Subject: Automatic titrators for our water and food laboratories

We run a group of testing laboratories and repair our own instruments. We want an automatic titrator with a 16-place carousel sample changer, two syringe dosing modules, a control unit and a single-sample station for urgent work. We need 200 sets a year. One titrant serves the changer and the other the station.

Samples come in 100 mL cups, 53 mm across the rim and 83 mm high. A full load of cups and samples weighs up to 3 kg, and the changer's head must carry 1 kg of probes, tips and hoses. It should reach the next cup within 20 s, and rinse the probes and draw off the waste between samples. Both working places need stirring at up to 1,000 rpm. Our electrodes are 12 mm in diameter and 120 mm long.

Our methods are written for 10 mL burettes. We need dosing steps of 0.5 microlitres or finer, delivery against 2 bar and a refill within 30 s. Titrant comes from 500 mL bottles with GL45 necks.

The set, bottles included, must stand on 1,200 x 550 mm of bench under a shelf at 700 mm. Without cups and bottles it may weigh 25 kg. It runs on 230 V, draws at most 100 W, and takes its orders from a PC over RS-232.

Acids and alkalis get spilt, and they must not reach live parts. IEC 61010-1 applies. The moving head must not press on a hand with more than 100 N.

Our staff must be able to change a burette's cylinder, piston and valve from the front with one hand tool, and to take off the loaded rack without tools.

---

**What the brief comes down to**

Sixteen filled cups weigh 16 x (52 + 100 g) = 2.4 kg, so 3 kg covers them. Loaded on one side, 3 kg at the cup circle tilts the rack with 3 x 9.81 x 0.172 = 5.1 N m. A 10 mL piston of 14.6 mm bore has 167 mm² of area, so 2 bar is 33 N. With an estimated 20 to 30 N of seal drag that makes up to 64 N. I set the working load at 92 N and the drive's rating at 150 N.

**1. One ring of cups, and a head that only goes up and down**

The cups stand on a circle of 172 mm radius, 67 mm apart, which leaves 14 mm between rims for fingers. Two rings, of 11 and 5 cups at that pitch, would bring the outer circle down to 124 mm radius. They lose because the head would need a second axis to reach both, and the stirrer would have to follow it. With one ring, the head, stirrer and cup sensor serve a single place.

**2. Turning the rack in whole motor steps**

A NEMA 17 motor alone would need 12.5 steps a place. An 18:144 belt drive makes it 100 whole steps of 0.68 mm at the cup. It gives 2 N m rated and 3 N m peak, so the rim pushes with at most 3 / 0.217 = 14 N. Two 6004 bearings, 39 mm apart, take the tilt as 5.1 / 0.039 = 130 N each. Motor current alone holds the place.

**3. A belt lift with a limited push**

The head travels 160 mm. Fully raised, the longest tip clears the cup rims by 82 mm, and the carousel may turn only when the upper sensor sees the lift. I choose a toothed belt with its motor in the tower's foot. A coarse screw would be fast enough, but it would be a second greased part, beside the rail, behind the tower's open slot.

A 14:1 gearmotor drives a pulley of 6.37 mm radius. Sense resistors hold the motor to 0.27 A of its 1 A: 0.13 x 0.27 x 14 x 0.8 / 0.00637 = 62 N. Going down, head and payload add about 14 N, so a hand feels about 76 N. The belt pulls 73 mm behind the head's centre and 44 mm beside it, so at stall the 12 mm profile rail sees 62 x 0.073 = 4.5 N m fore and aft and 62 x 0.044 = 2.7 N m sideways. A 12 mm aluminium spine carries the rail and shields the circuit board behind it from the tower's open front slot.

**4. Stirring without another part to rinse**

An overhead stirrer in the head would be one more part to rinse. Two magnets turn a bar in the working cup instead, so every sample needs a bar of its own. The magnets lie 30 mm below the bar, and that distance is the risk in this choice. The station has no drive below its cup, so it gets a small overhead motor and paddle.

**5. A burette on the wet side, its drive on the dry side**

A 6 mm aluminium frame divides each module. Valve, glass and piston hang in front; screw, rail and motors sit behind. The motor stands beside the screw, with a 1:1 belt. In line under the screw, its 40 mm body wouldn't fit into the 28 mm between deck and tray, and the module would grow taller.

- **Step:** an M8 x 1 screw at quarter steps gives 48,000 counts over 60 mm, or 10,045 / 48,000 = 0.21 microlitres.
- **Force:** the motor is held to 0.13 N m. With thread friction at 0.15 the screw still gives 130 / (3.675 x 0.218) = 162 N before belt losses. With friction at 0.08 it stalls near 250 N after losses, or 15 bar. The valve is rated for 20 bar.
- **Glass:** at 15 bar the 2.2 mm wall sees 1.5 x 7.3 / 2.2 = 5 MPa on average.
- **Rail:** piston and screw are 55 mm apart, so a stall puts 250 x 0.055 = 14 N m on a block that bears 18.6. Here and at the valve the margin is only about a third.

A plain PTFE piston creeps and loses its grip on the glass. Mine is a thin PTFE jacket with two narrow ribs, each pressed outward by an O-ring that titrant never touches.

**6. Spills run off, not in**

Titrant tubes cross the control unit's roof. The roof's 16 mm lips therefore hang outside the left, front and back walls, and the front panel's rebate drains at both ends. A stainless cover shields the power supply, and a boot covers the inlet's terminals. The rack's lower deck has a drip trough, and a V-ring guards the spindle.

**7. A station that hangs on the control unit**

A separate stand needs a heavy base. Here the rod's foot rests on the bench and an arm on the control unit steadies its top. The arm swings aside, and the probe holder slides 166 mm up the rod.

**8. Cables and hoses**

A cable chain over the tower carries the rinse, drain and titrant tubes and one electrode lead. Four-core cables take 24 V and RS-485 from the control unit to the changer and both modules. Bus, stirrer and electrode sockets have different threads, so no plug fits a socket of another kind.

The mains switch is on the control unit's back, out of quick reach, so a red stop button on the front cuts the 24 V to every drive. One of its two 3 A contacts feeds the changer with 1.6 A, the other feeds both modules and the rod stirrer with 0.7 + 0.7 + 0.15 = 1.55 A. It is a sealed type, because the roof sheds spills there. The main board stays on and reads the 24 V behind both contacts. When either fails, it switches the rod stirrer off and drops all orders, so after the button's release nothing moves until the PC sends a new one.

**Making 200 sets a year**

- **Moulded ABS:** hoods and module bodies, 400 of each. Both need draft, and the body's floor holes are drilled to save a slide.
- **Vacuum-formed ABS:** drum cover and centre dish. At 200 a year a one-sided tool suits such large shells; openings are routed.
- **Routed ABS sheet:** rack decks and control front.
- **Laser-cut and bent steel:** tower, control case, trays and brackets, powder coated or galvanised.
- **Milled or turned aluminium:** spine, carriages, decks, housing and hub. The frames are laser-cut, then milled where rail and valve locate.
- **Turned stainless steel and bronze:** spindle, screws, piston rods and nuts.
- **Machined PP:** head, holder, foot and paddle, which meet titrant.
- **Machined acetal:** arm, rack spacers and knob. Strong acids attack it, so these must become PP before release.
- **Bought:** motors, bearings, rails, belts, valves, glass, pumps, sensors, supply, stop button, chain and fittings.

**Assembly**

1. Build spindle and housing; screw them to the base plate.
2. Add carousel drive, stirrer and sensors, then drum and hub.
3. Build the lift on its spine, bolt it down and close the tower.
4. Fit rack, head and chain.
5. Build each dosing drive on its frame; add burette, valve motor, tray and stays, then body and hood.
6. Build the control unit, dock the second module and hang the station.
7. Lay tubes and cables, home the axes, prime and calibrate.

**Service**

The hood pulls off its magnets; on the second module the titrant tubes leave through its top, so it hangs on them until they are undone. Two tube fittings, one thumb screw and four M3 screws then free valve, glass and piston forward as a unit. The rack is held by one hand knob and, with the head up, lifts off by its two hand holes.

**Check against the brief**

- Sixteen cups, 3 kg: met by calculation; 2.4 kg when full. With 3 kg on one side, each spindle bearing takes 130 N of the 5,000 N it bears, and the deck about 2.4 MPa at the hub's flange, where ABS yields near 40.
- Head payload 1 kg: met; about 14 N with the head's own weight, against 40 N rated.
- Next cup in 20 s: met by calculation; 6.4 + 1.1 + 6.4 = 13.9 s for a direct move. By way of the rinse cup it is missed: four lift strokes alone take 25.6 s. The buyer must say whether the 20 s includes rinsing; if so, lift and carousel must run faster, as the turns to the rinse cup and back take up to 17 s, or the probes be rinsed over the sample's own cup.
- Rinse and drain: four jets and a suction tip 3 mm above the cup's floor; cleaning to be tested.
- Stirring at 1,000 rpm: both motors reach 1,100; whether the bar follows its magnets is to be tested. The set holds fifteen bars, one for each sample cup; the rinse cup needs none.
- 10 mL burette: met, 10.04 mL. Step of 0.5 microlitres: met in counts at 0.21; delivered volume to be tested.
- Delivery at 2 bar: met by calculation, 64 N against 150 N rated, with seal drag to be tested. Refill in 30 s: met, 20 s plus valve turns.
- Bench 1,200 x 550 mm: met; about 1,050 x 455, without the user's water and waste canisters, whose place must be agreed with the buyer. Shelf at 700 mm: met; the chain's loop reaches about 610 with the head up.
- 25 kg: 21.5 kg estimated, to be weighed.
- 100 W: drives and stirrer take at most 3.15 A x 24 V = 76 W; main board and supply losses come on top, mains draw to be measured. 230 V: met; the supply takes 100 to 240 V.
- PC and bottles: met; a nine-pin RS-232 socket and two 500 mL GL45 bottles, one feeding the changer and one the station.
- Electrodes: met; the sleeve's bore is 12.25 mm, and the electrode ends 15 mm above the cup's floor under the head and 12 mm at the station. The head takes the same electrode and depth sleeve as the station, so a second sleeve comes in the set's box.
- Spills and IEC 61010-1: missed at the tower's slot; the rest to be tested.
- 100 N on a hand: 76 N calculated with the power on, to be measured. Missed with the power off, as nothing sure keeps the head from falling.
- Burette change and rack removal: met; one 2.5 mm hex key, and none for the rack.

**Weak spots, and what must change before release**

- The tower's front slot and the belt's outer strand are open to splashes. The cup sensor in the slot, the lift's two limit switches behind it and the lift's motor below it are live, so all four must be sealed types, which may need more room.
- The lift has no brake. With the power off or the stop button pressed, its motor's detent should hold about 20 N against 14 N, which must be tested. A head that slips could fall on a hand, so a spring must help carry it; its room beside the rail and its fatigue life still need checking. The model that follows has neither the sealed parts nor the spring yet.
- The arm, rack spacers and knob are still acetal in the model and must become PP.

design.py (build123d, millimetres) builds the pieces and their assembly, and ends with product, the parts list, where each made piece names the folder of its shop programs. Its other words: bodies: what moves as one, the first standing still; joins: how the copies of a body hold; joints: a tree, each at 0 in the pose drawn; stops: copies that meet at the end of a range; loops: pins that close a linkage; couples: gears, screws, belts and cables; cables: drawn only; order: each copy with the way it comes from, and how far; show: about six seconds of the product at work; beside: lies by the product; yearly: how many are made in a year; spec: the ratings, loads, sizes and flows of such a product; drives: what moves each axis; tools: tool points with their payload. Part 1 of 5:

FILE: design.py
"""Automatic titrator: 16-place carousel sample changer, two dosing modules, control unit and single-sample station."""

import functools
import math
from collections import namedtuple

from build123d import *


X, Y, Z = Vector(1, 0, 0), Vector(0, 1, 0), Vector(0, 0, 1)

# ---------------------------------------------------------------- standard sizes
PITCH = {3: 0.5, 4: 0.7, 5: 0.8, 6: 1, 8: 1.25}
CLEAR = {3: 3.4, 4: 4.5, 5: 5.5, 6: 6.6, 8: 9}
CAP_HEAD = {3: (5.5, 2.5), 4: (7, 3), 5: (8.5, 4), 6: (10, 5), 8: (13, 6)}  # ISO 4762: head, key
CLINCH = {3: (4.2, 6.3, 1.5), 4: (5.4, 7.9, 2), 6: (8.7, 11, 4)}  # press nuts: shank, body, height
SINK, TIGHT = 2.24, 0.02  # ISO 10642 head over thread diameter; what a dowel's hole is reamed under
CENTRE_D, CENTRE_DEEP = 2.5, 2.17  # 60 degree centre hole
SLEEVE_D, ELECTRODE_D = 14, 12  # size 14 sleeve for a 12 mm electrode shaft
PORT_D, PORT_PITCH, PORT_DEPTH = 6.35, 0.907, 6.2  # 1/4-28 UNF flat-bottom fluid port
PORT_WASHER, PORT_GAP = 0.5, 0.5  # a fitting bottoms on the PTFE washer on its floor, with its shoulder still clear
TITRANT_TUBE, TITRANT_BEND, RINSE_TUBE = 2.5, 12.5, 6  # FEP 2.5 x 1.5 and its least bend radius; clear polyether polyurethane 6 x 4, which bends to a radius of 15
NEMA17, NEMA17_HOLES, NEMA17_PILOT, NEMA17_SHAFT, NEMA17_REACH = 42.3, 31, 22, 5, 24
SOCKET_D, BNC_D, STIRRER_SOCKET_D = 12, 10, 8  # panel threads M12 x 1, M10 x 0.75 and M8 x 1: no plug fits a socket of another kind
SERIAL_CUT, SERIAL_HOLES, JACK_D, JACK_PITCH, JACK_L, JACK_CLEAR = (20.5, 11.4), 25, 2.84, 0.635, 4.5, 3.2  # nine-pin D-sub, mounted from behind by 4-40 UNC jack posts
SHEET, BRACKET_T = 1.5, 2  # covers and brackets; the inside bend radius is one thickness
BOARD_T, BOARD_LIFT, STANDOFF_L = 1.6, 8, 10
FORK_HOLES, FORK_FOOT, FORK_BEAM, FORK_HIGH, FORK_GAP = 19, 3, 8, 11, 3.2  # slotted optical switch
Rail = namedtuple("Rail", "width high top block_w block_l holes sink")
MGN12, MGN9 = Rail(12, 8, 13, 27, 45.4, (20, 20), 4.5), Rail(9, 6.5, 10, 20, 39.9, (15, 16), 3.5)
Bearing = namedtuple("Bearing", "bore inner outer d width")
B6004, B626 = Bearing(20, 27, 27.6, 42, 12), Bearing(6, 10.2, 10.8, 19, 6)
Wheel = namedtuple("Wheel", "teeth pitch d face flange")
PINION, WHEEL, GT2 = Wheel(18, 3, 16.4, 12, 21), Wheel(144, 3, 136.7, 12, 0), Wheel(20, 2, 12.2, 7, 16)
PULLEY_HUB_D, PULLEY_HUB_L, BELT_T, GT2_BELT_W = 16, 7, 1.4, 6
BELT_SLACK, BELT_TAKE_UP = 5, 1.5  # a tensioning slot's travel: inward until a GT2 belt passes its pulley's flange, and outward

# ---------------------------------------------------------------- carousel
BASE_TOP, BASE_T, BASE_R, BASE_END = 30, 6, 212, 372  # base plate
FOOT_D, FOOT_SPOTS = 20, [(-185, 0), (65, 170), (65, -170), (340, 38), (340, -38)]
DRUM_R, DRUM_RIM, DRUM_SHOULDER, DRUM_TOP, DRUM_TOP_R, DRUM_DRAFT, DRUM_WALL, SHOULDER_BLEND = 222, 3, 104, 118, 194, 3, 3, 14
SCOOP_LOW, SCOOP_IN_R, SCOOP_BOW, SCOOP_SPAN, SCOOP_TURN, SCOOP_SLOPE, SCOOP_CORNER, SCOOP_BLEND = 68, 158, 150, 36, 42, 48, 22, 6
ARCH_HALF, ARCH_HIGH, ARCH_RAMP = 140, 8, 22
COLLAR_R, COLLAR_H, COLLAR_HOLE = 28, 4, 39  # keeps spills off the spindle
NOTCH_HALF, NOTCH_TOP = 49, 38  # lets leads, but no finger, from the tower into the drum
PILLAR_R, CLIP_SPOTS = 140, [(0, -52), (142, 9), (250, 9)]
HOUSING_D, HOUSING_H, HOUSING_FLANGE, HOUSING_FLANGE_T, HOUSING_PILOT, HOUSING_PCD = 52, 58, 76, 8, 46, 64
SEAT_LOW, SEAT_BORE, BEARING_GAP = 3, 36, 27
CIRCLIP_GROOVE, CIRCLIP_SLOT, CIRCLIP_T = 44.5, 1.85, 1.75  # DIN 472 for a 42 bore
SPINDLE_LOW, COLLAR_D, COLLAR_L, SPINDLE_D, STUD_TOP, WAVE_T = 32.2, 26, 7, 16, 169, 0.8
KEY_W, KEY_L, KEY_SEAT, KEY_Z = 5, 40, 3, 116  # DIN 6885 A
WASHER_D, WASHER_T, NYLON_T = 25, 2, 0.8
INDEX_R, INDEX_T, INDEX_SLOT, INDEX_DEEP, INDEX_PCD = 80, 1, 1.6, 8, 35
WHEEL_HUB_D, WHEEL_HUB_L, DRIVE_CENTRES = 44, 16, 118
HUB_NECK, HUB_FLANGE, HUB_FLANGE_T, HUB_SPIGOT, HUB_TOP, PIN_R, PIN_D, PIN_L = 36, 124, 6, 30, 143, 54, 6, 10
HUB_CONE, STUD_HOLE = (25.4, 3.5), 13  # the spigot's cone centres the rack before stud or pin can catch it
HAT_H, HAT_IN, HAT_W, HAT_FOOT, HAT_HOLES = 52, 56, 46, 18, (28, 80)  # motor bracket
FORK_R, FORK_POST_H, FORK_POST_W, FORK_POST_FOOT, FORK_PAIR = 84, 78, 28, 28, 9
ROTOR_D, ROTOR_T, ROTOR_HUB, ROTOR_H, ROTOR_Z = 44, 10, 16, 22, 90  # magnetic stirrer
MAGNET_R, STIR_MAGNET, STIR_BAR = 12.5, (15, 8), (6, 20)  # one magnet north up, one south up: 4 mT at the bar
PLACES, CUP_CIRCLE_R, RACK_R, DECK_T, LOWER_Z, UPPER_Z = 16, 172, 217, 8, 134, 188
TROUGH_IN, TROUGH_OUT, TROUGH_DEEP, CUP_HOLE, UPPER_IN_R, RIM_BLEND = 144, 209, 2, 52, 109, 2
CUP_TOP_D, CUP_LOW_D, CUP_H, CUP_FLOOR = 53, 46, 83, 2
RING_IN, RING_OUT, RING_T = 115, 139, 0.5
DISH_R, DISH_T, DISH_FLOOR, DISH_TURN, DISH_RIM, DISH_BED, DISH_BLEND, DISH_BAR, SIGHT_D = 135, 3, 158, 45, (102, 56), (82, 36), 6, (150, 66), 12
SPACERS, SPACER_R, SPACER_D, BOSS_D = 6, 126, 14, 46
KNOB_D, KNOB_H, KNOB_INSERT = 38, 16, 12

# ---------------------------------------------------------------- tower
TOWER_BACK, TOWER_HALF, TOWER_TAPER, TOWER_TOP, TOWER_FACE, TOWER_NOSE = 378, 72, 7, 447, 252.5, 240
BROW_Z, LEDGE_Z, STEP_Z, SLOT_HALF, BACK_FLANGE_Y, SIDE_FOOT, RELIEF = 428, 110, 93, 17, 52, 17, 2
BACK_SCREW_Y, BACK_SCREW_Z, CAP_SCREW_Z, CAP_SKIRT = 60, (50, 178, 323, 412), 434, 22
FRONT_SCREW_Y, FRONT_SCREW_Z, SIDE_SCREW_X, SIDE_SCREW_IN = 22, (124, 204), (245, 360), 11
SPINE_X, SPINE_T, SPINE_Y, SPINE_BOLTS, SPINE_DOWELS = 274, 12, (-27, 45), (-19, 37), (-9, 27)
ARCHWAY_Y, ARCHWAY_W, ARCHWAY_H, LEAD_HOLE = 9, 24, 13, (30, 104)  # cable ways through the spine
LIFT_RAIL_Z, LIFT_RAIL_L, LIFT_RAIL_HOLES = 219, 210, (5, 55, 130, 205)
BUFFER_BORE, BUFFER_D, BUFFER_L, BUFFER_Y, LIFT_OVERRUN = 4.2, 10, 12, -11, 1  # a bush on a screw beside each end of the rail stops the block before it leaves the rail or a tip meets the cup
LIFT_FORK_Y, LIFT_FORK_Z, EYE_Z, FLAG_T = 29, (230, 418), 165, 1
PULLEY_X, PULLEY_Z, IDLER_Z, BELT_Y, PLATE_T = 251.5, 64.5, 435.5, -44, 3  # the idler's flanges run clear of the cap and of the near side's top edge
GEARHEAD_D, GEARHEAD_PCD, MOTOR_PLATE_Z, IDLER_PLATE_Z, IDLER_ARM = 36, 28, (PULLEY_Z - 8, PULLEY_Z + 8), (404, 420), 16
LIFT_RANGE = (-60, 100)
HEAD_Z, HEAD_T, HEAD_R, HEAD_BACK = 289, 26, 35, 229
CARRIAGE_H, CARRIAGE_Y, BOSS_HALF, EAR_L, EAR_Y, EAR_H, EAR_ROOT, CARRIAGE_CORNER = 30, (-49, 31), 15, 15, (14, 25), 11, 3, 4.2
CLAMP_T, CLAMP_W, CLAMP_H, CLAMP_SCREW_Y, CLAMP_SCREW_Z, CLAMP_SINK = 5.5, 18, 26, -36, 8, 4.5
CLAMP_RIB, CLAMP_GROOVE, CLAMP_GROOVES, CLAMP_NIP, CLAMP_STEP = 0.5, 1.5, 12, 0.1, 4.5  # its ribs stand between the belt's teeth
SUCTION_AT, SPRAY_AT, DOSE_AT = (17, 3), (31, -10), (13, 13)  # the dosing tip stands behind the suction tip
SPARE_AT, SPARE_LEAN = (-27, -8), 15  # the port for a second dosing tip leans toward the cup's axis, so that its tip ends over the cup's middle
PROBE_AT, PROBE_SINK = [(-9, 10), (-4, -12)], 12  # an electrode in its sleeve ends 15 above the cup's floor; without one, the lead's plug is parked in the first port
GALLERY_Z, GALLERY_L, UNION_INSERT = 16, 49, 8  # rinse passage in the head
JETS, JET_D, JET_DROP = [(10, PROBE_AT[0]), (13, DOSE_AT), (17, PROBE_AT[1]), (22, SUCTION_AT)], 1.5, 28  # where each jet leaves the gallery, what it is aimed at, and how far under the head
CHAIN_X, CHAIN_Z, CHAIN_W, CHAIN_T, CHAIN_LINK, CHAIN_WALL, CHAIN_BEND = 388, 184, 36, 16, 25, 3.5, 24
CHAIN_RISE, CHAIN_ARCH, CHAIN_FALL = 11, (7, 13, 17.5, 17.5, 17.5, 17.5), 4  # links and their turns, from the back
CHAIN_FOOT_Y, CHAIN_FOOT_Z, CHAIN_LOW = 23, 140, 126
UNION_Y, UNION_Z, PUMP_Y, PUMP_Z, PUMP_HOLES, SCREEN_AT = (-42, -16, 16, 42), 108, 29, 205, 40, (-36, 52)
BUS_X, BUS_Z = 335, 70  # on the far side
CHANGER_BOARD, CHANGER_BOARD_HOLES, CHANGER_BOARD_AT = (84, 140), (60, 130), (9, 315)

# ---------------------------------------------------------------- dosing module: origin under the middle of its front
MODULE_SPOTS = [(475, -84, 8), (580, -68, 8)]
MODULE_W, MODULE_H, MODULE_D, HOOD_D, WALL = 90, 290, 172, 44, 2.5
CROWN_R, SHOULDER_R, HEEL_R, HOOD_BLEND, BODY_BLEND, DRAFT = 72, 15, 19, 7, 6, 1
LIP_L, LIP_LEAD, LIP_LEAD_ANGLE, MOUTH_LEAD, MOUTH_ANGLE = 3.5, 1.2, 20, 1, 29  # the hood's tongue and its rebate find each other from 1.1 aside
RECESS_W, RECESS_Z, RECESS_CORNERS, RECESS_DEEP, RECESS_SLOPE, RECESS_BLEND = 68, (53, 280), (22, 24, 48), 4.5, 55, 3.5
WINDOW_W, WINDOW_H, WINDOW_Z, BEZEL_W, BEZEL_H, PANE_LAP, PANE_T = 38, 194, 165, 3, 1.5, 4, 2
TUBE_PORT_X, TUBE_PORT, BACK_PORT, LATCH_Z, LATCH_Y = 27, (9, 13), (24, 262), (24, 273), 15
FRAME_Y, FRAME_T, FRAME_HALF, FRAME_Z, FRAME_WAIST, FRAME_NECK, TONGUE_SLOT, OVERRUN = 50, 6, 38, (12, 279), 200, 32, 11.5, 1
TRAY_Z, TRAY_HALF, TRAY_LIP, TRAY_BACK_TOP, TRAY_SCREWS, TRAY_FEET = 6, 30, 24, 250, (18, 22), (23, 67, 152)
STAY_W, STAY_KNEE, STAY_LOW, STAY_HIGH, STAY_SCREW_Z, STAY_PAD, STAY_SEAT_Z = 16, (60, 230), (146, 18), (157, 230), (219, 233), 5, (210, 241)
TAB_W, TAB_EDGE = 22, 7  # the tray's tabs for the stays
BODY_SCREW_X, BODY_SCREW_Z, MODULE_BUS_Z, FLOOR_HOLE = 20, (30, 240), 228, 14
SOLE_HALF, SOLE_Y, SOLE_FOOT_IN = 42, (22, 168), 6.5  # the free module's foot plate
DECK_Z, DECK_THICK, DECK_THIN, DECK_HALF, DECK_STEP, DECK_END, DECK_SCREW_X, DECK_DOWEL_X, DECK_NIP = 36, 16, 5, 26, 97, 150, 12, 21, 0.15
SCREW_Y, PISTON_MOTOR_Y, RETAINER_SCREW_X, SCREW_PULLEY_Z = 80, 124, 15, 34
SCREW_D, SCREW_LEAD, SCREW_Z, SCREW_COLLAR, SCREW_NUT_Z, SCREW_END_L, SCREW_FLAT = 8, 1, (9, 156), 9.5, 18, 11, (0.5, 6)
NUT_D, NUT_L, NUT_FLANGE, NUT_FLANGE_T, NUT_PCD = 11, 18, 24, 4, 18
PUSH_Z, PUSH_H, TONGUE_HALF, PUSH_HALF, WING_T, FIN_X, FIN_T, PUSH_CORNER = 62, 24, 5, 9, 7.5, -22, 2, 3.2
PISTON_RAIL_X, PISTON_RAIL_Z, PISTON_RAIL_L, PISTON_RAIL_HOLES, RAIL_SEAT, HOME_Z = 25, 53, 110, (5, 45, 105), 0.8, 66
STROKE, BORE_D, GLASS_D, GLASS_Z, SYRINGE_Y, DEAD_L = 60, 14.6, 19, 149, 25, 2  # 10 mL; the carriage meets its stop before the piston meets the glass
ROD_D, CORE_D, CORE_L, JACKET_L, JACKET_Z, VENT_D, ROD_FLOAT = 9, 12.5, 13, 16, 148, 2, 0.75  # the rod finds the glass's axis before its screw is tightened
O_RING, O_GROOVE_D, O_GROOVE_W, O_RING_DOWN = (9, 2), 9.3, 2.65, (9.9, 5.7)  # two O-rings, squeezed 20%, are the springs behind the jacket's ribs
RIB_W, RIB_OVER, SKIRT_UNDER, JACKET_CROWN = 0.5, 0.08, 0.6, 2  # ribs over and skirt under the glass's bore
CORE_HEAD_L, CORE_NECK_D, CORE_NECK_L, JACKET_LIP_D, JACKET_LIP_L = 1.5, 11.8, 1.85, 11.9, 1.5  # the lip behind the core's head pulls the jacket down; it never passes the O-rings
JACKET_CUFF_D, JACKET_CUFF_L, JACKET_MOUTH, JACKET_LEAD_ANGLE, JACKET_LEAD_BLEND = 14.4, 1.5, 13.4, 16, 2  # ISO 3601-2 lead-in: the cuff's mouth is wider than the O-rings in their grooves, and its cone is rounded into the bore
VALVE_Z, VALVE_HALF, VALVE_FRONT, VALVE_FLANGE, VALVE_SCREWS, VALVE_PILOT, VALVE_PIN_D = 248, (17, 16), 18, (50, 4), (42, 22), 18, 3
VALVE_SEAT, WAY_R, WAY_D, DISC_D, DISC_L, STEM_D, BLADE_Y, BLADE_T = 31, 5, 1.5, 14, 12, 10, (57, 63), 3  # the blade lies off the axis and fits one way only
COUPLING_Y, COUPLING_D, COUPLING_NOSE, COUPLING_FLANGE, COUPLING_L, BLADE_SLOT, BLADE_PLAY, FLAG_R, FLAG_PIN = 55.5, 16, 12.5, (52, 4), 24.5, 8.5, 0.1, 23, (2, 10)
STEM_SEAT_D, STEM_SEAT_L, STEM_SEAT_LEAD = 10.1, 2.5, 0.3  # the coupling's mouth centres the gearmotor on the valve's stem before the plate's screws are tightened
VALVE_PILLARS, VALVE_PILLAR_L, VALVE_MOTOR_PLATE = (50, 44), 25, (58, 52)
VALVE_GEAR_D, VALVE_PCD, VALVE_MOTOR_PILOT, VALVE_SHAFT, VALVE_REACH, VALVE_MOTOR_L = 32, 26, 16, 6, 16, 62
MODULE_BOARD, MODULE_BOARD_HOLES, MODULE_BOARD_Z = (70, 110), (46, 100), 155

# ---------------------------------------------------------------- control unit: origin at its lower left front corner
CONTROL_AT = Vector(627, -70, 7)
CONTROL_W, CONTROL_D, CONTROL_H, FRONT_T, FRONT_CORNER = 96, 160, 267, 8, 2
GROOVE_Z, GROOVE_X, GROOVE_W, GROOVE_DEEP, LAMP_X, LAMP_Z = (15, 25, 35, 45), 17, 3, 2.5, 85, (221, 228, 235)
FRONT_SCREWS = [(x, z) for x in (18, 70) for z in (60, 242)]
FLOOR_W, COVER_LIP, COVER_SCREW_X, COVER_SCREW_Z = 76, 18, 85, (25, 135, 228)
ROOF_LIP, WALL_X, COVER_EAR_Z, SEAM = 16, 3, 240, 0.3  # the roof's lips hang outside the left, front and back walls, and shed spills past them
ROOF_STANDOFF_L, ROOF_SCREW_X, ROOF_SCREW_Z = 4, (14, 82), 257  # the back lip is screwed to the wall, which so takes the swing arm's side loads
FRONT_REBATE, LAMP_SLOT = (3, ROOF_LIP + 1), (24, 8)  # the rebate takes the front lip and drains at both ends
DOCK_X, DOCK_Y, DOCK_T, DOCK_SCREWS = (536, 721), (-58, 92), 3, [(x, y) for x in (18, 86) for y in (30, 140)]
SUPPLY, SUPPLY_AT, SUPPLY_HOLES = (30, 97, 129), (62, 76), 78  # enclosed 24 V supply
DRIP_T, DRIP_W, DRIP_ABOVE, DRIP_REACH, DRIP_SKIRT = 1, 102, 8, 41, 8  # the cover over the supply and its terminals
MAIN_BOARD, MAIN_BOARD_HOLES, MAIN_BOARD_AT = (124, 90), (114, 80), (76, 212)
INLET_AT, INLET, INLET_HOLES = (52, 52), (28, 48), 38  # IEC 60320 C14
EARTH_AT, BOND_AT, COVER_EARTH_AT, LUG_T, TOOTHED_T = (55, 105), (55, 66), (85, 85), 0.8, 0.5  # the inlet's earth has a stud to itself
SOCKET_SPOTS, STIRRER_SPOT, BNC_SPOTS, SERIAL_SPOT = [(34, 125), (62, 125), (34, 165)], (62, 165), [(62, 240), (34, 240)], (48, 202)
VENT_X, VENT_Z, VENT = 48, (10, 16, 22, ROOF_SCREW_Z), (44, 3)  # air comes in below all live parts, and leaves behind the roof's back lip
STAR_X, STAR_Y, SWING = 81, (132, 36), (-24, 100)  # the station swings from the unit's side round to the plugs on its back
STAR_KNOB, SPARE_KNOB = (22, 12, 1), (26, 17, 7)  # across, high, neck
STOP_AT, STOP_D, STOP_L, STOP_WEB, STOP_RECESS, STOP_NUT = (48, 200), 16, 28, 3, 28, (20, 4)  # the front is thinned from behind to what the stop button's thread can clamp

# ---------------------------------------------------------------- single station: origin on the bench under its rod
STATION_AT, CUP_AT = Vector(752, 41, 0), (30, -21)
POST_D, POST_SEAT, ARM_T, ARM_HUB_R, ARM_END_R, ARM_WAIST, ARM_BLEND = 8, 5, 10, 15, 13, 20, 14
POST_FLAT, KEY_PIN, STAND_SEAT = 3, (3, 16), 8  # a cross pin in the foot and one in the holder lie on the rod's flat and keep the probes over the cup
STAND_D, STAND_H, STAND_WELL, LUG_R = 70, 14, 48, 13
HOLDER_Z, HOLDER_T, HOLDER_R, STIRRER_AT, ELECTRODE_AT, STATION_TIP_AT, STOPPER_AT = 92, 16, 32, (-7, -7), (5, 12), (17, -3), (19, 8)
STATION_TIP_D, STATION_TIP_L, TIP_DROP, TIP_SCREW_TURN, TIP_SCREW_L, STOPPER_D = 5, 85, 23, 15, 16, 3  # let down to its shoulder, the tip ends level with the electrode
STIRRER_NECK, PADDLE_THREAD = 8, 8  # M8 x 1 through the holder; length of the shaft's M3 end
STIRRER_D, STIRRER_H, STIRRER_GRUB, STIRRER_FLATS = 28, 52, (195, 35), (24, 8)
PADDLE_D, PADDLE_T, PADDLE_H, PADDLE_FLARE, PADDLE_STEM, PADDLE_Z, PADDLE_L = 18, 3, 3, 16, 9, 22, 66
ELECTRODE_L, ELECTRODE_CAP, ELECTRODE_HEAD, ELECTRODE_PLUG_L, SLEEVE_COLLAR_D, SLEEVE_SHANK = 120, 10, (10, 7), 18, 16, 12  # its head has an M10 x 1 thread for the lead's plug
BOTTLE_SPOTS, BOTTLE_D, BOTTLE_H = [(424, 160), (590, 190)], 86, 170

# ---------------------------------------------------------------- sizes that follow
BASE_LOW = BASE_TOP - BASE_T
TOWER_LOW, BACK_IN, SPINE_BACK = BASE_LOW - SHEET, TOWER_BACK - SHEET, SPINE_X + SPINE_T
BEARING_Z = (BASE_TOP + SEAT_LOW, BASE_TOP + SEAT_LOW + B6004.width + BEARING_GAP)
COLLAR_Z = BEARING_Z[1] + B6004.width
INDEX_Z = COLLAR_Z + COLLAR_L
WHEEL_Z = INDEX_Z + INDEX_T
HUB_Z = WHEEL_Z + WHEEL_HUB_L
MOTOR_FACE = BASE_TOP + HAT_H
CUP_Z, SPACER_Z = LOWER_Z + DECK_T - TROUGH_DEEP, LOWER_Z + DECK_T
SPACER_L, BOSS_L = UPPER_Z - DISH_T - SPACER_Z, DISH_FLOOR - DISH_T - SPACER_Z
BLOCK_X, BLOCK_Z = SPINE_X - MGN12.top, HEAD_Z + CARRIAGE_H / 2
BUFFER_Z = [BLOCK_Z + end + way * (MGN12.block_l / 2 + LIFT_OVERRUN + BUFFER_D / 2) for end, way in zip(LIFT_RANGE, (-1, 1))]
BAR_T, CARRIAGE_L = PULLEY_X - GT2.d / 2 - BELT_T - HEAD_BACK, BLOCK_X - FLAG_T - HEAD_BACK
HEAD_L = HEAD_BACK - CUP_CIRCLE_R
PORT_FLOOR = PORT_DEPTH + 2 * PORT_PITCH
PORT_NOSE = PORT_FLOOR - PORT_WASHER
FRAME_BACK, TRAY_END, DECK_TOP = FRAME_Y + FRAME_T, MODULE_D - WALL, DECK_Z + DECK_THICK
PUSH_TOP, RAIL_FLOOR, STAY_X = PUSH_Z + PUSH_H, FRAME_BACK - RAIL_SEAT, TRAY_HALF + 2 * BRACKET_T
PUSH_FACE, VALVE_PLATE_Y = RAIL_FLOOR + MGN9.top, FRAME_BACK + VALVE_PILLAR_L
CONTROL_TOP, DOCK_SPACER = CONTROL_AT.Z + CONTROL_H, MODULE_SPOTS[1][2] + TRAY_Z - CONTROL_AT.Z
MAIN_BOARD_X, SUPPLY_X, BACK_LIP_Y = WALL_X + STANDOFF_L, WALL_X + SHEET + DRIP_T, CONTROL_D - SHEET + ROOF_STANDOFF_L
PIVOT = (CONTROL_AT.X + STAR_X - STATION_AT.X, CONTROL_AT.Y + STAR_Y[0] - STATION_AT.Y)
POST_Z, HOLDER_TOP = STAND_H - STAND_SEAT, HOLDER_Z + HOLDER_T
POST_L, SLEEVE_COLLAR = CONTROL_TOP + POST_SEAT - POST_Z, PADDLE_Z + ELECTRODE_L - HOLDER_TOP

# Plugs on the boards, from each board's middle
CHANGER_PLUGS = {"carousel": (-35, -40), "lift": (-35, 0), "stirrer": (-35, 40), "place": (36, -48), "home": (36, -32), "cup": (36, -16),
                 "low": (36, 0), "high": (36, 16), "rinse": (36, 34), "drain": (36, 48), "bus": (0, -63)}
MODULE_PLUGS = {"piston": (-28, -26), "valve": (-28, 12), "home": (29, -34), "index": (29, -18), "bus": (0, 48)}
MAIN_PLUGS = {"supply": (-40, -38), "changer": (-16, -38), "module 1": (2, -38), "module 2": (20, -38), "stirrer": (38, -38),
              "stop": (-16, -12), "serial": (55, -12), "electrode 1": (55, 27), "electrode 2": (55, 12), "temperature 1": (48, 40), "temperature 2": (37, 40), "lamps": (-55, 16)}


def tower_half(x):
    """Half the tower's outside width at x."""
    return TOWER_HALF - (TOWER_BACK - x) * math.tan(math.radians(TOWER_TAPER))


def drum_r(z):
    """The drum's outside radius at height z."""
    return DRUM_R - (z - DRUM_RIM) * math.tan(math.radians(DRUM_DRAFT))


def polar(r, angle):
    return r * math.cos(math.radians(angle)), r * math.sin(math.radians(angle))


def circle_of(count, r, start=0):
    return [polar(r, start + 360 * k / count) for k in range(count)]


def corners_of(w, h, x=0, y=0):
    return [(x + i * w / 2, y + j * h / 2) for i in (-1, 1) for j in (-1, 1)]


# ---------------------------------------------------------------- holes
Bore = namedtuple("Bore", "kind d depth way at blind pitch head")


def bores(kind, d, depth, way, spots, blind=False, pitch=None, head=None):
    """Like holes. kind: drill, ream, tap, flat (a flat floor), sink (with a 90 degree seat of diameter head) or cut (by laser)."""
    return [Bore(kind, d, depth, way, Vector(spot), blind, pitch or (PITCH[d] if kind == "tap" else 0), head) for spot in spots]


def sunk(m, depth, way, spots):
    return bores("sink", CLEAR[m], depth, way, spots, head=SINK * m)


def jet(x, target):
    """A nozzle from just under the head up into the rinse gallery, in line with a point on its target's axis."""
    root = Vector(x, SPRAY_AT[1], GALLERY_Z)
    way = (root - Vector(*target, -JET_DROP)).normalized()
    return bores("drill", JET_D, (GALLERY_Z - 0.8) / way.Z, way, [root - way * (GALLERY_Z + 0.5) / way.Z], blind=True)[0]


def key_hole(z):
    """The hole for a cross pin that lies on the station rod's flat."""
    return bores("drill", KEY_PIN[0] - 0.05, LUG_R + KEY_PIN[1] / 2 + 1, X, [(-LUG_R, POST_FLAT + KEY_PIN[0] / 2 + 0.02, z)], blind=True)


def tap_drill(bore):
    return round(bore.d - bore.pitch + 0.01, 1)


def core_depth(bore):
    """How deep a hole is drilled: a blind thread has room for its tap."""
    return bore.depth + 2 * bore.pitch * bore.blind


BASE_HOLES = dict(
    housing=bores("tap", 5, BASE_T, -Z, circle_of(4, HOUSING_PCD / 2, 45)),
    motor=bores("tap", 4, BASE_T, -Z, corners_of(*HAT_HOLES, -DRIVE_CENTRES)),
    stirrer=bores("tap", 4, BASE_T, -Z, corners_of(*HAT_HOLES, CUP_CIRCLE_R)),
    forks=bores("tap", 4, BASE_T, -Z, [(x, FORK_R + FORK_POST_FOOT - 8) for x in (-7, 7)]),
    pillars=bores("tap", 4, BASE_T, -Z, circle_of(4, PILLAR_R, 45)),
    feet=bores("tap", 4, BASE_T, Z, [(*spot, -BASE_T) for spot in FOOT_SPOTS]),
    sides=bores("tap", 3, BASE_T, Z, [(x, side * (tower_half(x) - SIDE_SCREW_IN), -BASE_T) for side in (-1, 1) for x in SIDE_SCREW_X]),
    bolts=bores("cut", CLEAR[6], BASE_T, -Z, [(SPINE_X + SPINE_T / 2, y) for y in SPINE_BOLTS]),
    dowels=bores("ream", 4 - TIGHT, BASE_T, -Z, [(SPINE_X + SPINE_T / 2, y) for y in SPINE_DOWELS]),
    pilot=bores("cut", HOUSING_PILOT + 0.4, BASE_T, -Z, [(0, 0)]))
DRUM_HOLES = dict(pillars=bores("drill", 5.5, DRUM_WALL, -Z, [(*spot, DRUM_TOP) for spot in circle_of(4, PILLAR_R, 45)]))
HOUSING_HOLES = dict(flange=bores("drill", CLEAR[5], HOUSING_FLANGE_T, Z, circle_of(4, HOUSING_PCD / 2, 45)))
SPINDLE_HOLES = dict(end=bores("tap", 8, 16, Z, [(0, 0, 0)], blind=True))
INDEX_HOLES = dict(screws=bores("cut", CLEAR[3], INDEX_T, Z, circle_of(2, INDEX_PCD / 2, 90)))
WHEEL_HOLES = dict(disc=bores("tap", 3, 8, Z, circle_of(2, INDEX_PCD / 2, 90), blind=True))
HUB_HOLES = dict(pin=bores("ream", PIN_D - TIGHT, HUB_FLANGE_T, -Z, [(-PIN_R, 0, LOWER_Z - HUB_Z)]))
HAT_BORES = dict(motor=bores("cut", CLEAR[3], BRACKET_T, Z, corners_of(NEMA17_HOLES, NEMA17_HOLES)), pilot=bores("cut", NEMA17_PILOT + 0.4, BRACKET_T, Z, [(0, 0)]))
FORK_POST_HOLES = dict(
    forks=bores("cut", CLINCH[3][0], BRACKET_T, -Y, [(x, BRACKET_T, z) for x, z in corners_of(FORK_PAIR, FORK_HOLES, 0, INDEX_Z + INDEX_T / 2 - BASE_TOP)]),
    leads=bores("cut", 4, BRACKET_T, Y, [(x, 0, INDEX_Z + INDEX_T / 2 - BASE_TOP) for x in (-FORK_PAIR / 2, FORK_PAIR / 2)]),
    foot=bores("cut", CLEAR[4], BRACKET_T, Z, [(x, FORK_POST_FOOT - 8) for x in (-7, 7)]))
ROTOR_HOLES = dict(shaft=bores("ream", NEMA17_SHAFT, ROTOR_H, Z, [(0, 0)]), grub=bores("tap", 3, ROTOR_HUB / 2 - 1.5, -X, [(ROTOR_HUB / 2, 0, 5)]),
                   magnets=bores("flat", STIR_MAGNET[0] + 0.25, STIR_MAGNET[1], -Z, [(*spot, ROTOR_H) for spot in circle_of(2, MAGNET_R, 90)], blind=True))
SPACER_SPOTS = circle_of(SPACERS, SPACER_R, DISH_TURN)
LOWER_HOLES = dict(spacers=sunk(4, DECK_T, Z, SPACER_SPOTS), pin=bores("drill", PIN_D + 0.3, DECK_T, Z, [(-PIN_R, 0)]))
UPPER_HOLES = dict(spacers=sunk(4, DECK_T, -Z, [(*spot, DECK_T) for spot in SPACER_SPOTS]))
DISH_HOLES = dict(spacers=bores("drill", 5, DISH_T, Z, [(*spot, -DISH_T) for spot in circle_of(SPACERS, SPACER_R)]),
                  stud=bores("drill", STUD_HOLE, DISH_T, Z, [(0, 0, DISH_FLOOR - UPPER_Z - DISH_T)]))
SPACER_HOLES = dict(low=bores("tap", 4, 13, Z, [(0, 0)], blind=True), high=bores("tap", 4, 13, -Z, [(0, 0, SPACER_L)], blind=True))
KNOB_HOLES = dict(insert=bores("flat", 9, KNOB_INSERT + 1, Z, [(0, 0)], blind=True))

SPINE_HOLES = dict(
    rail=bores("tap", 3, 8, X, [(0, 0, LIFT_RAIL_Z + z) for z in LIFT_RAIL_HOLES], blind=True),
    buffers=bores("tap", 4, SPINE_T, X, [(0, BUFFER_Y, z) for z in BUFFER_Z]),
    forks=bores("tap", 3, 8, X, [(0, LIFT_FORK_Y + side * FORK_HOLES / 2, z) for z in LIFT_FORK_Z for side in (-1, 1)], blind=True),
    leads=bores("drill", 8, SPINE_T, X, [*((0, LIFT_FORK_Y, z) for z in LIFT_FORK_Z), (0, *LEAD_HOLE)]),
    eye=bores("tap", 8, SPINE_T, X, [(0, 0, EYE_Z)], pitch=1),
    pillars=bores("tap", 3, 8, X, [(0, side * FRONT_SCREW_Y, z) for z in FRONT_SCREW_Z for side in (-1, 1)], blind=True),
    board=bores("tap", 3, 8, -X, [(SPINE_T, *spot) for spot in corners_of(*CHANGER_BOARD_HOLES, *CHANGER_BOARD_AT)], blind=True),
    motor=bores("tap", 4, 9, Y, [(SPINE_T / 2, SPINE_Y[0], z) for z in MOTOR_PLATE_Z], blind=True),
    idler=bores("tap", 4, 9, Y, [(SPINE_T / 2, SPINE_Y[0], z) for z in IDLER_PLATE_Z], blind=True),
    bolts=bores("tap", 6, 12, Z, [(SPINE_T / 2, y, BASE_TOP) for y in SPINE_BOLTS], blind=True),
    dowels=bores("drill", 4.2, 8, Z, [(SPINE_T / 2, y, BASE_TOP) for y in SPINE_DOWELS], blind=True))  # their play lets the head be centred over a cup
MOTOR_PLATE_HOLES = dict(motor=bores("drill", CLEAR[3], PLATE_T, Y, [(x, 0, z) for x, z in circle_of(4, GEARHEAD_PCD / 2, 45)]),
                         pilot=bores("cut", NEMA17_PILOT + 0.4, PLATE_T, Y, [(0, 0, 0)]),
                         spine=bores("cut", CLEAR[4], PLATE_T, Y, [(SPINE_X + SPINE_T / 2 - PULLEY_X, 0, z - PULLEY_Z) for z in MOTOR_PLATE_Z]))
IDLER_PLATE_HOLES = dict(stud=bores("cut", 5.2, PLATE_T, Y, [(0, 0, 0)]))
BLOCK_SPOTS = [(0, *spot) for spot in corners_of(*MGN12.holes, 0, CARRIAGE_H / 2)]
CLAMP_SPOTS = [(0, CLAMP_SCREW_Y, CARRIAGE_H / 2 + side * CLAMP_SCREW_Z) for side in (-1, 1)]
EAR_SPOTS = [(-EAR_L / 2, side * sum(EAR_Y) / 2) for side in (-1, 1)]
CARRIAGE_HOLES = dict(
    block=bores("drill", CLEAR[3], CARRIAGE_L, X, BLOCK_SPOTS), block_heads=bores("flat", 6, CARRIAGE_L - 8 + EAR_ROOT, X, [(-EAR_ROOT, y, z) for _, y, z in BLOCK_SPOTS], blind=True),
    clamp=bores("drill", CLEAR[3], BAR_T, X, CLAMP_SPOTS), clamp_heads=bores("flat", 6, CLAMP_SINK, X, CLAMP_SPOTS, blind=True),
    head=bores("tap", 4, EAR_H, -Z, [(*spot, EAR_H) for spot in EAR_SPOTS]),
    chain=bores("tap", 3, 7, -Z, [(BAR_T / 2, side * CHAIN_FOOT_Y, CARRIAGE_H) for side in (-1, 1)], blind=True))
CLAMP_HOLES = dict(screws=bores("tap", 3, CLAMP_T, X, [(0, CLAMP_SCREW_Y - BELT_Y, side * CLAMP_SCREW_Z) for side in (-1, 1)]))
FLAG_HOLES = dict(block=bores("cut", CLEAR[3], FLAG_T, X, [(0, *spot) for spot in corners_of(*MGN12.holes)]))
SPARE_WAY = -Vector(SPARE_AT).normalized() * math.sin(math.radians(SPARE_LEAN)) - Z * math.cos(math.radians(SPARE_LEAN))
SPARE_MOUTH = Vector(*SPARE_AT, HEAD_T) - SPARE_WAY * 1.5
HEAD_HOLES = dict(
    screws=bores("drill", CLEAR[4], HEAD_T - EAR_H, -Z, [(HEAD_L + x, y, HEAD_T) for x, y in EAR_SPOTS]),
    heads=bores("flat", 8, 5, -Z, [(HEAD_L + x, y, HEAD_T) for x, y in EAR_SPOTS], blind=True),
    suction=bores("tap", 8, HEAD_T, -Z, [(*SUCTION_AT, HEAD_T)]),
    tip=bores("tap", 6, HEAD_T, -Z, [(*DOSE_AT, HEAD_T)]),
    spare=bores("tap", 6, HEAD_T + 4, SPARE_WAY, [SPARE_MOUTH]), spare_seat=bores("sink", 5, 3, SPARE_WAY, [SPARE_MOUTH], blind=True, head=10.6),
    probes=bores("drill", SLEEVE_D, HEAD_T, -Z, [(*spot, HEAD_T) for spot in PROBE_AT]),
    collars=bores("flat", SLEEVE_COLLAR_D + 0.5, PROBE_SINK, -Z, [(*spot, HEAD_T) for spot in PROBE_AT], blind=True),
    union=bores("flat", 7, UNION_INSERT + 1, -Z, [(*SPRAY_AT, HEAD_T)], blind=True),
    gallery=bores("drill", 4.2, GALLERY_L, -X, [(HEAD_L, SPRAY_AT[1], GALLERY_Z)], blind=True),
    plug=bores("tap", 5, 12, -X, [(HEAD_L, SPRAY_AT[1], GALLERY_Z)], blind=True),
    nozzles=[jet(*aim) for aim in JETS])
SIDE_HOLES = dict(
    back=bores("cut", CLINCH[3][0], SHEET, X, [(-SHEET, -BACK_SCREW_Y, z) for z in (*BACK_SCREW_Z, CAP_SCREW_Z)]),
    front=bores("cut", 3.8, SHEET, X, [(TOWER_FACE - BACK_IN, -FRONT_SCREW_Y, z) for z in FRONT_SCREW_Z]),
    foot=bores("cut", 3.8, SHEET, Z, [(x - BACK_IN, SIDE_SCREW_IN - tower_half(x), TOWER_LOW) for x in SIDE_SCREW_X]))
FAR_WAY = Y.rotate(Axis.Z, TOWER_TAPER)
FAR_HOLES = dict(bus=bores("cut", SOCKET_D + 0.3, SHEET, -FAR_WAY, [(BUS_X - BACK_IN, tower_half(BUS_X), BUS_Z)]))
CAP_HOLES = dict(back=bores("cut", 3.8, SHEET, X, [(-SHEET, side * BACK_SCREW_Y, CAP_SCREW_Z - TOWER_TOP) for side in (-1, 1)]))
STEP_HOLES = dict(front=bores("cut", 3.8, SHEET, X, [(TOWER_FACE - SHEET - TOWER_NOSE, side * FRONT_SCREW_Y, FRONT_SCREW_Z[0] - STEP_Z) for side in (-1, 1)]))
BACK_HOLES = dict(
    sides=bores("cut", 3.8, SHEET, X, [(0, side * BACK_SCREW_Y, z) for side in (-1, 1) for z in BACK_SCREW_Z]),
    pumps=bores("cut", CLEAR[3], SHEET, X, [(0, side * PUMP_Y, PUMP_Z + end * PUMP_HOLES / 2) for side in (-1, 1) for end in (-1, 1)]),
    unions=bores("cut", SOCKET_D + 0.3, SHEET, X, [(0, y, UNION_Z) for y in UNION_Y]),
    screen=bores("cut", 4, SHEET, X, [(0, *SCREEN_AT)]),
    chain=bores("cut", CLINCH[3][0], SHEET, X, [(0, side * CHAIN_FOOT_Y, CHAIN_FOOT_Z) for side in (-1, 1)]))

TRAY_FOOT_SPOTS = [(side * TRAY_FEET[0], y) for y in TRAY_FEET[1:] for side in (-1, 1)]
BODY_SCREW_SPOTS = [(side * BODY_SCREW_X, z) for z in BODY_SCREW_Z for side in (-1, 1)]
BODY_HOLES = dict(floor=bores("drill", FLOOR_HOLE, 5.5, Z, TRAY_FOOT_SPOTS))
SOLE_Z = TRAY_Z - DOCK_SPACER
SOLE_HOLES = dict(module=sunk(4, DOCK_T, Z, [(*spot, SOLE_Z - DOCK_T) for spot in TRAY_FOOT_SPOTS]))
FRAME_HOLES = dict(
    rail=bores("tap", 3, FRAME_T - RAIL_SEAT, -Y, [(PISTON_RAIL_X, FRAME_T - RAIL_SEAT, PISTON_RAIL_Z + z) for z in PISTON_RAIL_HOLES]),
    forks=bores("tap", 3, FRAME_T, -Y, [spot for end in (-FORK_HOLES / 2, FORK_HOLES / 2) for spot in ((FIN_X + end, FRAME_T, HOME_Z), (0, FRAME_T, VALVE_Z - FLAG_R + end))]),
    pillars=bores("tap", 3, FRAME_T, -Y, [(x, FRAME_T, z) for x, z in corners_of(*VALVE_PILLARS, 0, VALVE_Z)]),
    valve=bores("tap", 3, FRAME_T, Y, [(x, 0, z) for x, z in corners_of(*VALVE_SCREWS, 0, VALVE_Z)]),
    valve_pin=bores("drill", VALVE_PIN_D + 0.1, FRAME_T, Y, [(VALVE_SCREWS[0] / 2, 0, VALVE_Z)]),
    pilot=bores("ream", VALVE_PILOT, FRAME_T, Y, [(0, 0, VALVE_Z)]),
    latches=bores("tap", 3, FRAME_T, Y, [(0, 0, z) for z in LATCH_Z]),
    deck=bores("drill", CLEAR[4], FRAME_T, Y, [(side * DECK_SCREW_X, 0, DECK_Z + DECK_THICK / 2) for side in (-1, 1)]),
    dowels=bores("ream", 4 - TIGHT, FRAME_T, Y, [(side * DECK_DOWEL_X, 0, DECK_Z + DECK_THICK / 2) for side in (-1, 1)]),
    tray=bores("drill", CLEAR[4], FRAME_T, Y, [(side * TRAY_SCREWS[0], 0, TRAY_SCREWS[1]) for side in (-1, 1)]))
FRAME_EDGE_HOLES = dict(stays=[bore for side in (-1, 1) for bore in bores("tap", 3, 7.5, -side * X, [(side * STAY_X, FRAME_T / 2, z) for z in STAY_SCREW_Z], blind=True)])
STAY_HOLES = dict(frame=bores("cut", CLEAR[3], BRACKET_T, X, [(0, FRAME_Y + FRAME_T / 2, z) for z in STAY_SCREW_Z]),
                  tray=bores("cut", CLEAR[4], BRACKET_T, X, [(0, *STAY_LOW), (0, *STAY_HIGH)]))
TRAY_HOLES = dict(
    frame=bores("cut", CLINCH[4][0], BRACKET_T, -Y, [(side * TRAY_SCREWS[0], FRAME_BACK + BRACKET_T, TRAY_SCREWS[1]) for side in (-1, 1)]),
    feet=bores("cut", CLINCH[4][0], BRACKET_T, -Z, [(*spot, TRAY_Z + BRACKET_T) for spot in TRAY_FOOT_SPOTS]),
    stays=[bore for side in (-1, 1) for bore in bores("cut", CLINCH[4][0], BRACKET_T, side * X, [(side * (STAY_X - BRACKET_T), *end) for end in (STAY_LOW, STAY_HIGH)])],
    body=bores("cut", CLINCH[3][0], BRACKET_T, Y, [(x, TRAY_END - BRACKET_T, z) for x, z in BODY_SCREW_SPOTS]),
    board=bores("cut", CLINCH[3][0], BRACKET_T, -Y, [(x, TRAY_END, z) for x, z in corners_of(*MODULE_BOARD_HOLES, 0, MODULE_BOARD_Z)]),
    bus=bores("cut", SOCKET_D + 0.3, BRACKET_T, -Y, [(0, TRAY_END, MODULE_BUS_Z)]))
DECK_HOLES = dict(
    shaft=bores("drill", 15, DECK_THICK - DECK_NIP, Z, [(0, 0, 0)]),
    retainer=bores("tap", 3, 6, -Z, [(side * RETAINER_SCREW_X, 0, DECK_THICK - DECK_NIP) for side in (-1, 1)], blind=True),
    frame=bores("tap", 4, 9, Y, [(side * DECK_SCREW_X, FRAME_BACK - SCREW_Y, DECK_THICK / 2) for side in (-1, 1)], blind=True),
    dowels=bores("ream", 4 + TIGHT, 8, Y, [(side * DECK_DOWEL_X, FRAME_BACK - SCREW_Y, DECK_THICK / 2) for side in (-1, 1)], blind=True))
RETAINER_HOLES = dict(screws=bores("cut", CLEAR[3], BRACKET_T, Z, circle_of(2, RETAINER_SCREW_X)), collar=bores("cut", 15, BRACKET_T, Z, [(0, 0)]))
NUT_HOLES = dict(thread=bores("tap", SCREW_D, NUT_L, -Z, [(0, 0, NUT_FLANGE_T)], pitch=SCREW_LEAD),
                 screws=bores("drill", CLEAR[3], NUT_FLANGE_T, -Z, [(*spot, NUT_FLANGE_T) for spot in circle_of(2, NUT_PCD / 2, 90)]))
PUSH_HOLES = dict(
    nut=bores("drill", NUT_D + 0.3, PUSH_H, -Z, [(0, 0, PUSH_H)]),
    flange=bores("tap", 3, 7, -Z, [(*spot, PUSH_H) for spot in circle_of(2, NUT_PCD / 2, 90)], blind=True),
    rod=bores("drill", 4 + 2 * ROD_FLOAT, PUSH_H, -Z, [(0, SYRINGE_Y - SCREW_Y, PUSH_H)]),
    block=bores("drill", CLEAR[3], WING_T, Y, [(x, PUSH_FACE - SCREW_Y, z) for x, z in corners_of(*MGN9.holes, PISTON_RAIL_X, PUSH_H / 2)]))
JACKET_FLOOR = JACKET_L - JACKET_CROWN
ROD_L = JACKET_Z + JACKET_FLOOR - PUSH_TOP
ROD_HOLES = dict(screw=bores("tap", 4, 8, Z, [(0, 0)], blind=True), vent=bores("drill", VENT_D, CORE_L + 4, -Z, [(0, 0, ROD_L)], blind=True),
                 breather=bores("drill", VENT_D, ROD_D, -X, [(ROD_D / 2, 0, ROD_L - CORE_L - 3)]))
VALVE_PORTS = [(Z, (0, SYRINGE_Y - FRAME_Y, -VALVE_HALF[1])), (X, (-VALVE_HALF[0], SYRINGE_Y - FRAME_Y, 0)), (-X, (VALVE_HALF[0], SYRINGE_Y - FRAME_Y, 0))]

VALVE_HOLES = dict(
    screws=bores("drill", CLEAR[3], VALVE_FLANGE[1], -Y, [(x, 0, z) for x, z in corners_of(*VALVE_SCREWS)]),
    weep=bores("drill", WAY_D, VALVE_HALF[1], Z, [(DISC_D / 2 - 1, VALVE_SEAT + DISC_L - 1 - FRAME_Y, -VALVE_HALF[1])], blind=True),
    ways=bores("drill", WAY_D, VALVE_SEAT - SYRINGE_Y + WAY_D / 2, -Y, [(x, VALVE_SEAT - FRAME_Y, z) for x, z in ((0, -WAY_R), (-WAY_R, 0), (WAY_R, 0))], blind=True),
    ports=[bore for way, at in VALVE_PORTS for bore in bores("tap", PORT_D, PORT_DEPTH, way, [at], blind=True, pitch=PORT_PITCH)],
    leads=[bore for way, at in VALVE_PORTS for bore in bores("drill", WAY_D, -Vector(at).dot(way) - WAY_R + WAY_D / 2, way, [at], blind=True)])
VALVE_PLATE_HOLES = dict(screws=bores("cut", CLEAR[3], BRACKET_T, Z, corners_of(*VALVE_PILLARS) + circle_of(4, VALVE_PCD / 2)), pilot=bores("cut", VALVE_MOTOR_PILOT + 0.2, BRACKET_T, Z, [(0, 0)]))
COUPLING_BACK, COUPLING_GRUB_Z = COUPLING_NOSE + COUPLING_FLANGE[1], COUPLING_L - 4
COUPLING_HOLES = dict(shaft=bores("ream", VALVE_SHAFT, COUPLING_L, -Z, [(0, 0, COUPLING_L)]),
                      grub=bores("tap", 3, COUPLING_D / 2 - 2, -X, [(COUPLING_D / 2, 0, COUPLING_GRUB_Z)]),
                      flag=bores("ream", FLAG_PIN[0] - TIGHT, COUPLING_FLANGE[1], -Z, [(0, FLAG_R, COUPLING_BACK)]))

FRONT_HOLES = dict(inserts=bores("drill", 4, 5, -Y, [(x, FRONT_T, z) for x, z in FRONT_SCREWS], blind=True),
                   lamps=bores("drill", 3.05, FRONT_T, -Y, [(LAMP_X, FRONT_T, z) for z in LAMP_Z]),
                   lamp_rims=bores("flat", 4.2, FRONT_T - 3, -Y, [(LAMP_X, FRONT_T, z) for z in LAMP_Z], blind=True),
                   stop=bores("drill", STOP_D + 0.3, FRONT_T, -Y, [(STOP_AT[0], FRONT_T, STOP_AT[1])]),
                   stop_recess=bores("flat", STOP_RECESS, FRONT_T - STOP_WEB, -Y, [(STOP_AT[0], FRONT_T, STOP_AT[1])], blind=True))
CHASSIS_HOLES = dict(
    front=bores("cut", 3.8, SHEET, -Y, [(x, FRONT_T + SHEET, z) for x, z in FRONT_SCREWS]),
    stop=bores("cut", STOP_RECESS, SHEET, -Y, [(STOP_AT[0], FRONT_T + SHEET, STOP_AT[1])]),
    dock=bores("cut", CLINCH[4][0], SHEET, -Z, [(x, y, SHEET) for x, y in DOCK_SCREWS if x < FLOOR_W]),
    earth=bores("cut", 4, SHEET, Z, [EARTH_AT, BOND_AT]),
    supply=bores("cut", CLEAR[3], SHEET, X, [(WALL_X, SUPPLY_AT[0], SUPPLY_AT[1] + end * SUPPLY_HOLES / 2) for end in (-1, 1)]),
    board=bores("cut", CLINCH[3][0], SHEET, X, [(WALL_X, *spot) for spot in corners_of(*MAIN_BOARD_HOLES, *MAIN_BOARD_AT)]),
    cover=bores("cut", 3.8, SHEET, -Y, [(COVER_SCREW_X, CONTROL_D, z) for z in COVER_SCREW_Z]),
    roof=bores("cut", CLINCH[3][0], SHEET, Y, [(x, CONTROL_D - SHEET, ROOF_SCREW_Z) for x in ROOF_SCREW_X]),
    inlet=bores("cut", CLINCH[3][0], SHEET, Y, [(INLET_AT[0] + side * INLET_HOLES / 2, CONTROL_D - SHEET, INLET_AT[1]) for side in (-1, 1)]),
    sockets=bores("cut", SOCKET_D + 0.3, SHEET, -Y, [(x, CONTROL_D, z) for x, z in SOCKET_SPOTS]),
    stirrer=bores("cut", STIRRER_SOCKET_D + 0.3, SHEET, -Y, [(STIRRER_SPOT[0], CONTROL_D, STIRRER_SPOT[1])]),
    bnc=bores("cut", BNC_D + 0.3, SHEET, -Y, [(x, CONTROL_D, z) for x, z in BNC_SPOTS]))
COVER_HOLES = dict(
    back=bores("cut", CLINCH[3][0], SHEET, Y, [(COVER_SCREW_X, CONTROL_D - 2 * SHEET, z) for z in COVER_SCREW_Z]),
    dock=bores("cut", CLINCH[4][0], SHEET, -Z, [(x, y, SHEET) for x, y in DOCK_SCREWS if x > FLOOR_W]),
    earth=bores("cut", 4, SHEET, Z, [(*COVER_EARTH_AT, 0)]),
    lip=bores("cut", 3.8, SHEET, -Y, [(x, BACK_LIP_Y + SHEET, ROOF_SCREW_Z) for x in ROOF_SCREW_X]),
    stars=bores("cut", CLINCH[6][0], SHEET, Z, [(STAR_X, y, CONTROL_H - SHEET) for y in STAR_Y]))
DRIP_HOLES = dict(supply=bores("cut", 3.8, DRIP_T, X, [(0, 0, end * SUPPLY_HOLES / 2) for end in (-1, 1)]))
DOCK_HOLES = dict(control=sunk(4, DOCK_T, Z, [(*spot, -DOCK_T) for spot in DOCK_SCREWS]),
                  module=sunk(4, DOCK_T, Z, [(MODULE_SPOTS[1][0] - CONTROL_AT.X + x, MODULE_SPOTS[1][1] - CONTROL_AT.Y + y, -DOCK_T) for x, y in TRAY_FOOT_SPOTS]))
ARM_HOLES = dict(pivot=bores("drill", CLEAR[6], ARM_T, Z, [PIVOT]), socket=bores("flat", POST_D + 0.1, POST_SEAT, Z, [(0, 0)], blind=True), screw=sunk(4, ARM_T, -Z, [(0, 0, ARM_T)]))
STAND_HOLES = dict(screw=sunk(4, POST_Z, Z, [(0, 0)]), key=key_hole(STAND_H - STAND_SEAT / 2 - 0.5),
                   socket=bores("flat", POST_D + 0.1, STAND_SEAT, -Z, [(0, 0, STAND_H)], blind=True))
POST_HOLES = dict(low=bores("tap", 4, 12, Z, [(0, 0)], blind=True), high=bores("tap", 4, 12, -Z, [(0, 0, POST_L)], blind=True))
HOLDER_SPOTS = [(CUP_AT[0] + x, CUP_AT[1] + y) for x, y in (STIRRER_AT, ELECTRODE_AT, STATION_TIP_AT, STOPPER_AT)]
TIP_SCREW_WAY, TIP_AXIS = -X.rotate(Axis.Z, TIP_SCREW_TURN), Vector(*HOLDER_SPOTS[2], HOLDER_T / 2)
HOLDER_HOLES = dict(
    post=bores("drill", POST_D + 0.1, HOLDER_T, -Z, [(0, 0, HOLDER_T)]),
    stirrer=bores("tap", STIRRER_NECK, HOLDER_T, -Z, [(*HOLDER_SPOTS[0], HOLDER_T)], pitch=1),
    electrode=bores("drill", SLEEVE_D, HOLDER_T, -Z, [(*HOLDER_SPOTS[1], HOLDER_T)]),
    tip=bores("drill", STATION_TIP_D + 0.1, HOLDER_T, -Z, [(*HOLDER_SPOTS[2], HOLDER_T)]),
    spare=bores("drill", STOPPER_D, HOLDER_T, -Z, [(*HOLDER_SPOTS[3], HOLDER_T)]),  # takes a second titrant's tube
    tip_screw=bores("tap", 4, TIP_SCREW_L, TIP_SCREW_WAY, [TIP_AXIS - TIP_SCREW_WAY * TIP_SCREW_L], blind=True),
    insert=bores("drill", 5, LUG_R - 4.5, -Y, [(0, LUG_R, HOLDER_T - 6)], blind=True),
    thumb=bores("drill", CLEAR[4], LUG_R - 2.5, -Y, [(0, LUG_R, HOLDER_T - 6)], blind=True),
    key=key_hole(3.5))
PADDLE_HOLES = dict(shaft=bores("tap", 3, PADDLE_THREAD + 1, -Z, [(0, 0, PADDLE_L)], blind=True))


# ---------------------------------------------------------------- features, each inside the BuildPart that calls it
def every(holes):
    return [bore for group in holes.values() for bore in group]


def drill(holes):
    """Cuts a piece's holes; threads stand at their major diameter."""
    for bore in every(holes):
        mouth = Plane(bore.at, z_dir=bore.way)
        cutters = [Solid.make_cylinder(bore.d / 2, bore.depth, mouth)]
        if bore.kind == "tap" and bore.blind:
            cutters.append(Solid.make_cylinder(tap_drill(bore) / 2, core_depth(bore), mouth))
        if bore.kind == "sink":
            cutters.append(Solid.make_cone(bore.head / 2, bore.d / 2, (bore.head - bore.d) / 2, mouth))
        for cutter in cutters:
            add(cutter, mode=Mode.SUBTRACT)


def spin(profile, mode=Mode.ADD):
    """Revolves a closed outline of (diameter, z) about Z."""
    revolve(Face(Wire.make_polygon([(d / 2, 0, z) for d, z in profile])), Axis.Z, mode=mode)


def block(xs, ys, zs, mode=Mode.ADD):
    add(Solid.make_box(xs[1] - xs[0], ys[1] - ys[0], zs[1] - zs[0], Plane((xs[0], ys[0], zs[0]))), mode=mode)


def barrel(d, start, way, length, mode=Mode.ADD):
    add(Solid.make_cylinder(d / 2, length, Plane(Vector(start), z_dir=way)), mode=mode)


def hexagon(flats, z, length, mode=Mode.ADD):
    extrude(Face(Wire.make_polygon([(*spot, z) for spot in circle_of(6, flats / math.sqrt(3))])), length, dir=Z, mode=mode)


def plate(plane, outline, t):
    """A flat of sheet on plane; it lies on the side of the plane's normal."""
    extrude(Face(Wire.make_polygon([plane.from_local_coords(spot) for spot in outline])), t, dir=plane.z_dir)


def flange(plane, a, b, leg, t, angle=90):
    """Bends the edge a-b of a sheet that lies to its left, toward the plane's normal, and runs on flat by leg. Gives the leg's plane, in which it runs to -y."""
    start, end = plane.from_local_coords(a), plane.from_local_coords(b)
    along, up = (end - start).normalized(), plane.z_dir
    hinge = Axis(start + up * (2 * t if angle > 0 else -t), -along if angle > 0 else along)
    revolve(Face(Wire.make_polygon([start, end, end + up * t, start + up * t])), hinge, abs(angle))
    turned = Plane(Vertex(start).rotate(hinge, abs(angle)).center(), along, up.rotate(Axis((0, 0, 0), hinge.direction), abs(angle)))
    plate(turned, [(0, 0), ((end - start).length, 0), ((end - start).length, -leg), (0, -leg)], t)
    return turned


def setback(t, angle=90):
    """From the outside corner of a bend to where its radius starts."""
    return 2 * t * math.tan(math.radians(angle / 2))


def facing_front(y):
    """A sketch plane at depth y: x across, y up, its normal to the front."""
    return Plane.XZ.offset(-y)


def facing_back(y):
    """The same with its normal to the back."""
    return Plane((0, y, 0), x_dir=-X, z_dir=Y)


def link_outline(big_at, big_r, small_at, small_r):
    """Two discs and the tangents between them."""
    a, b = Vector(big_at), Vector(small_at)
    turn = math.degrees(math.acos((big_r - small_r) / (b - a).length))
    left, right = ((b - a).normalized().rotate(Axis.Z, side * turn) for side in (1, -1))
    along = (b - a).normalized()
    with BuildSketch() as outline:
        with BuildLine():
            ThreePointArc(a + left * big_r, a - along * big_r, a + right * big_r)
            Line(a + right * big_r, b + right * small_r)
            ThreePointArc(b + right * small_r, b + along * small_r, b + left * small_r)
            Line(b + left * small_r, a + left * big_r)
        make_face()
    return outline.sketch
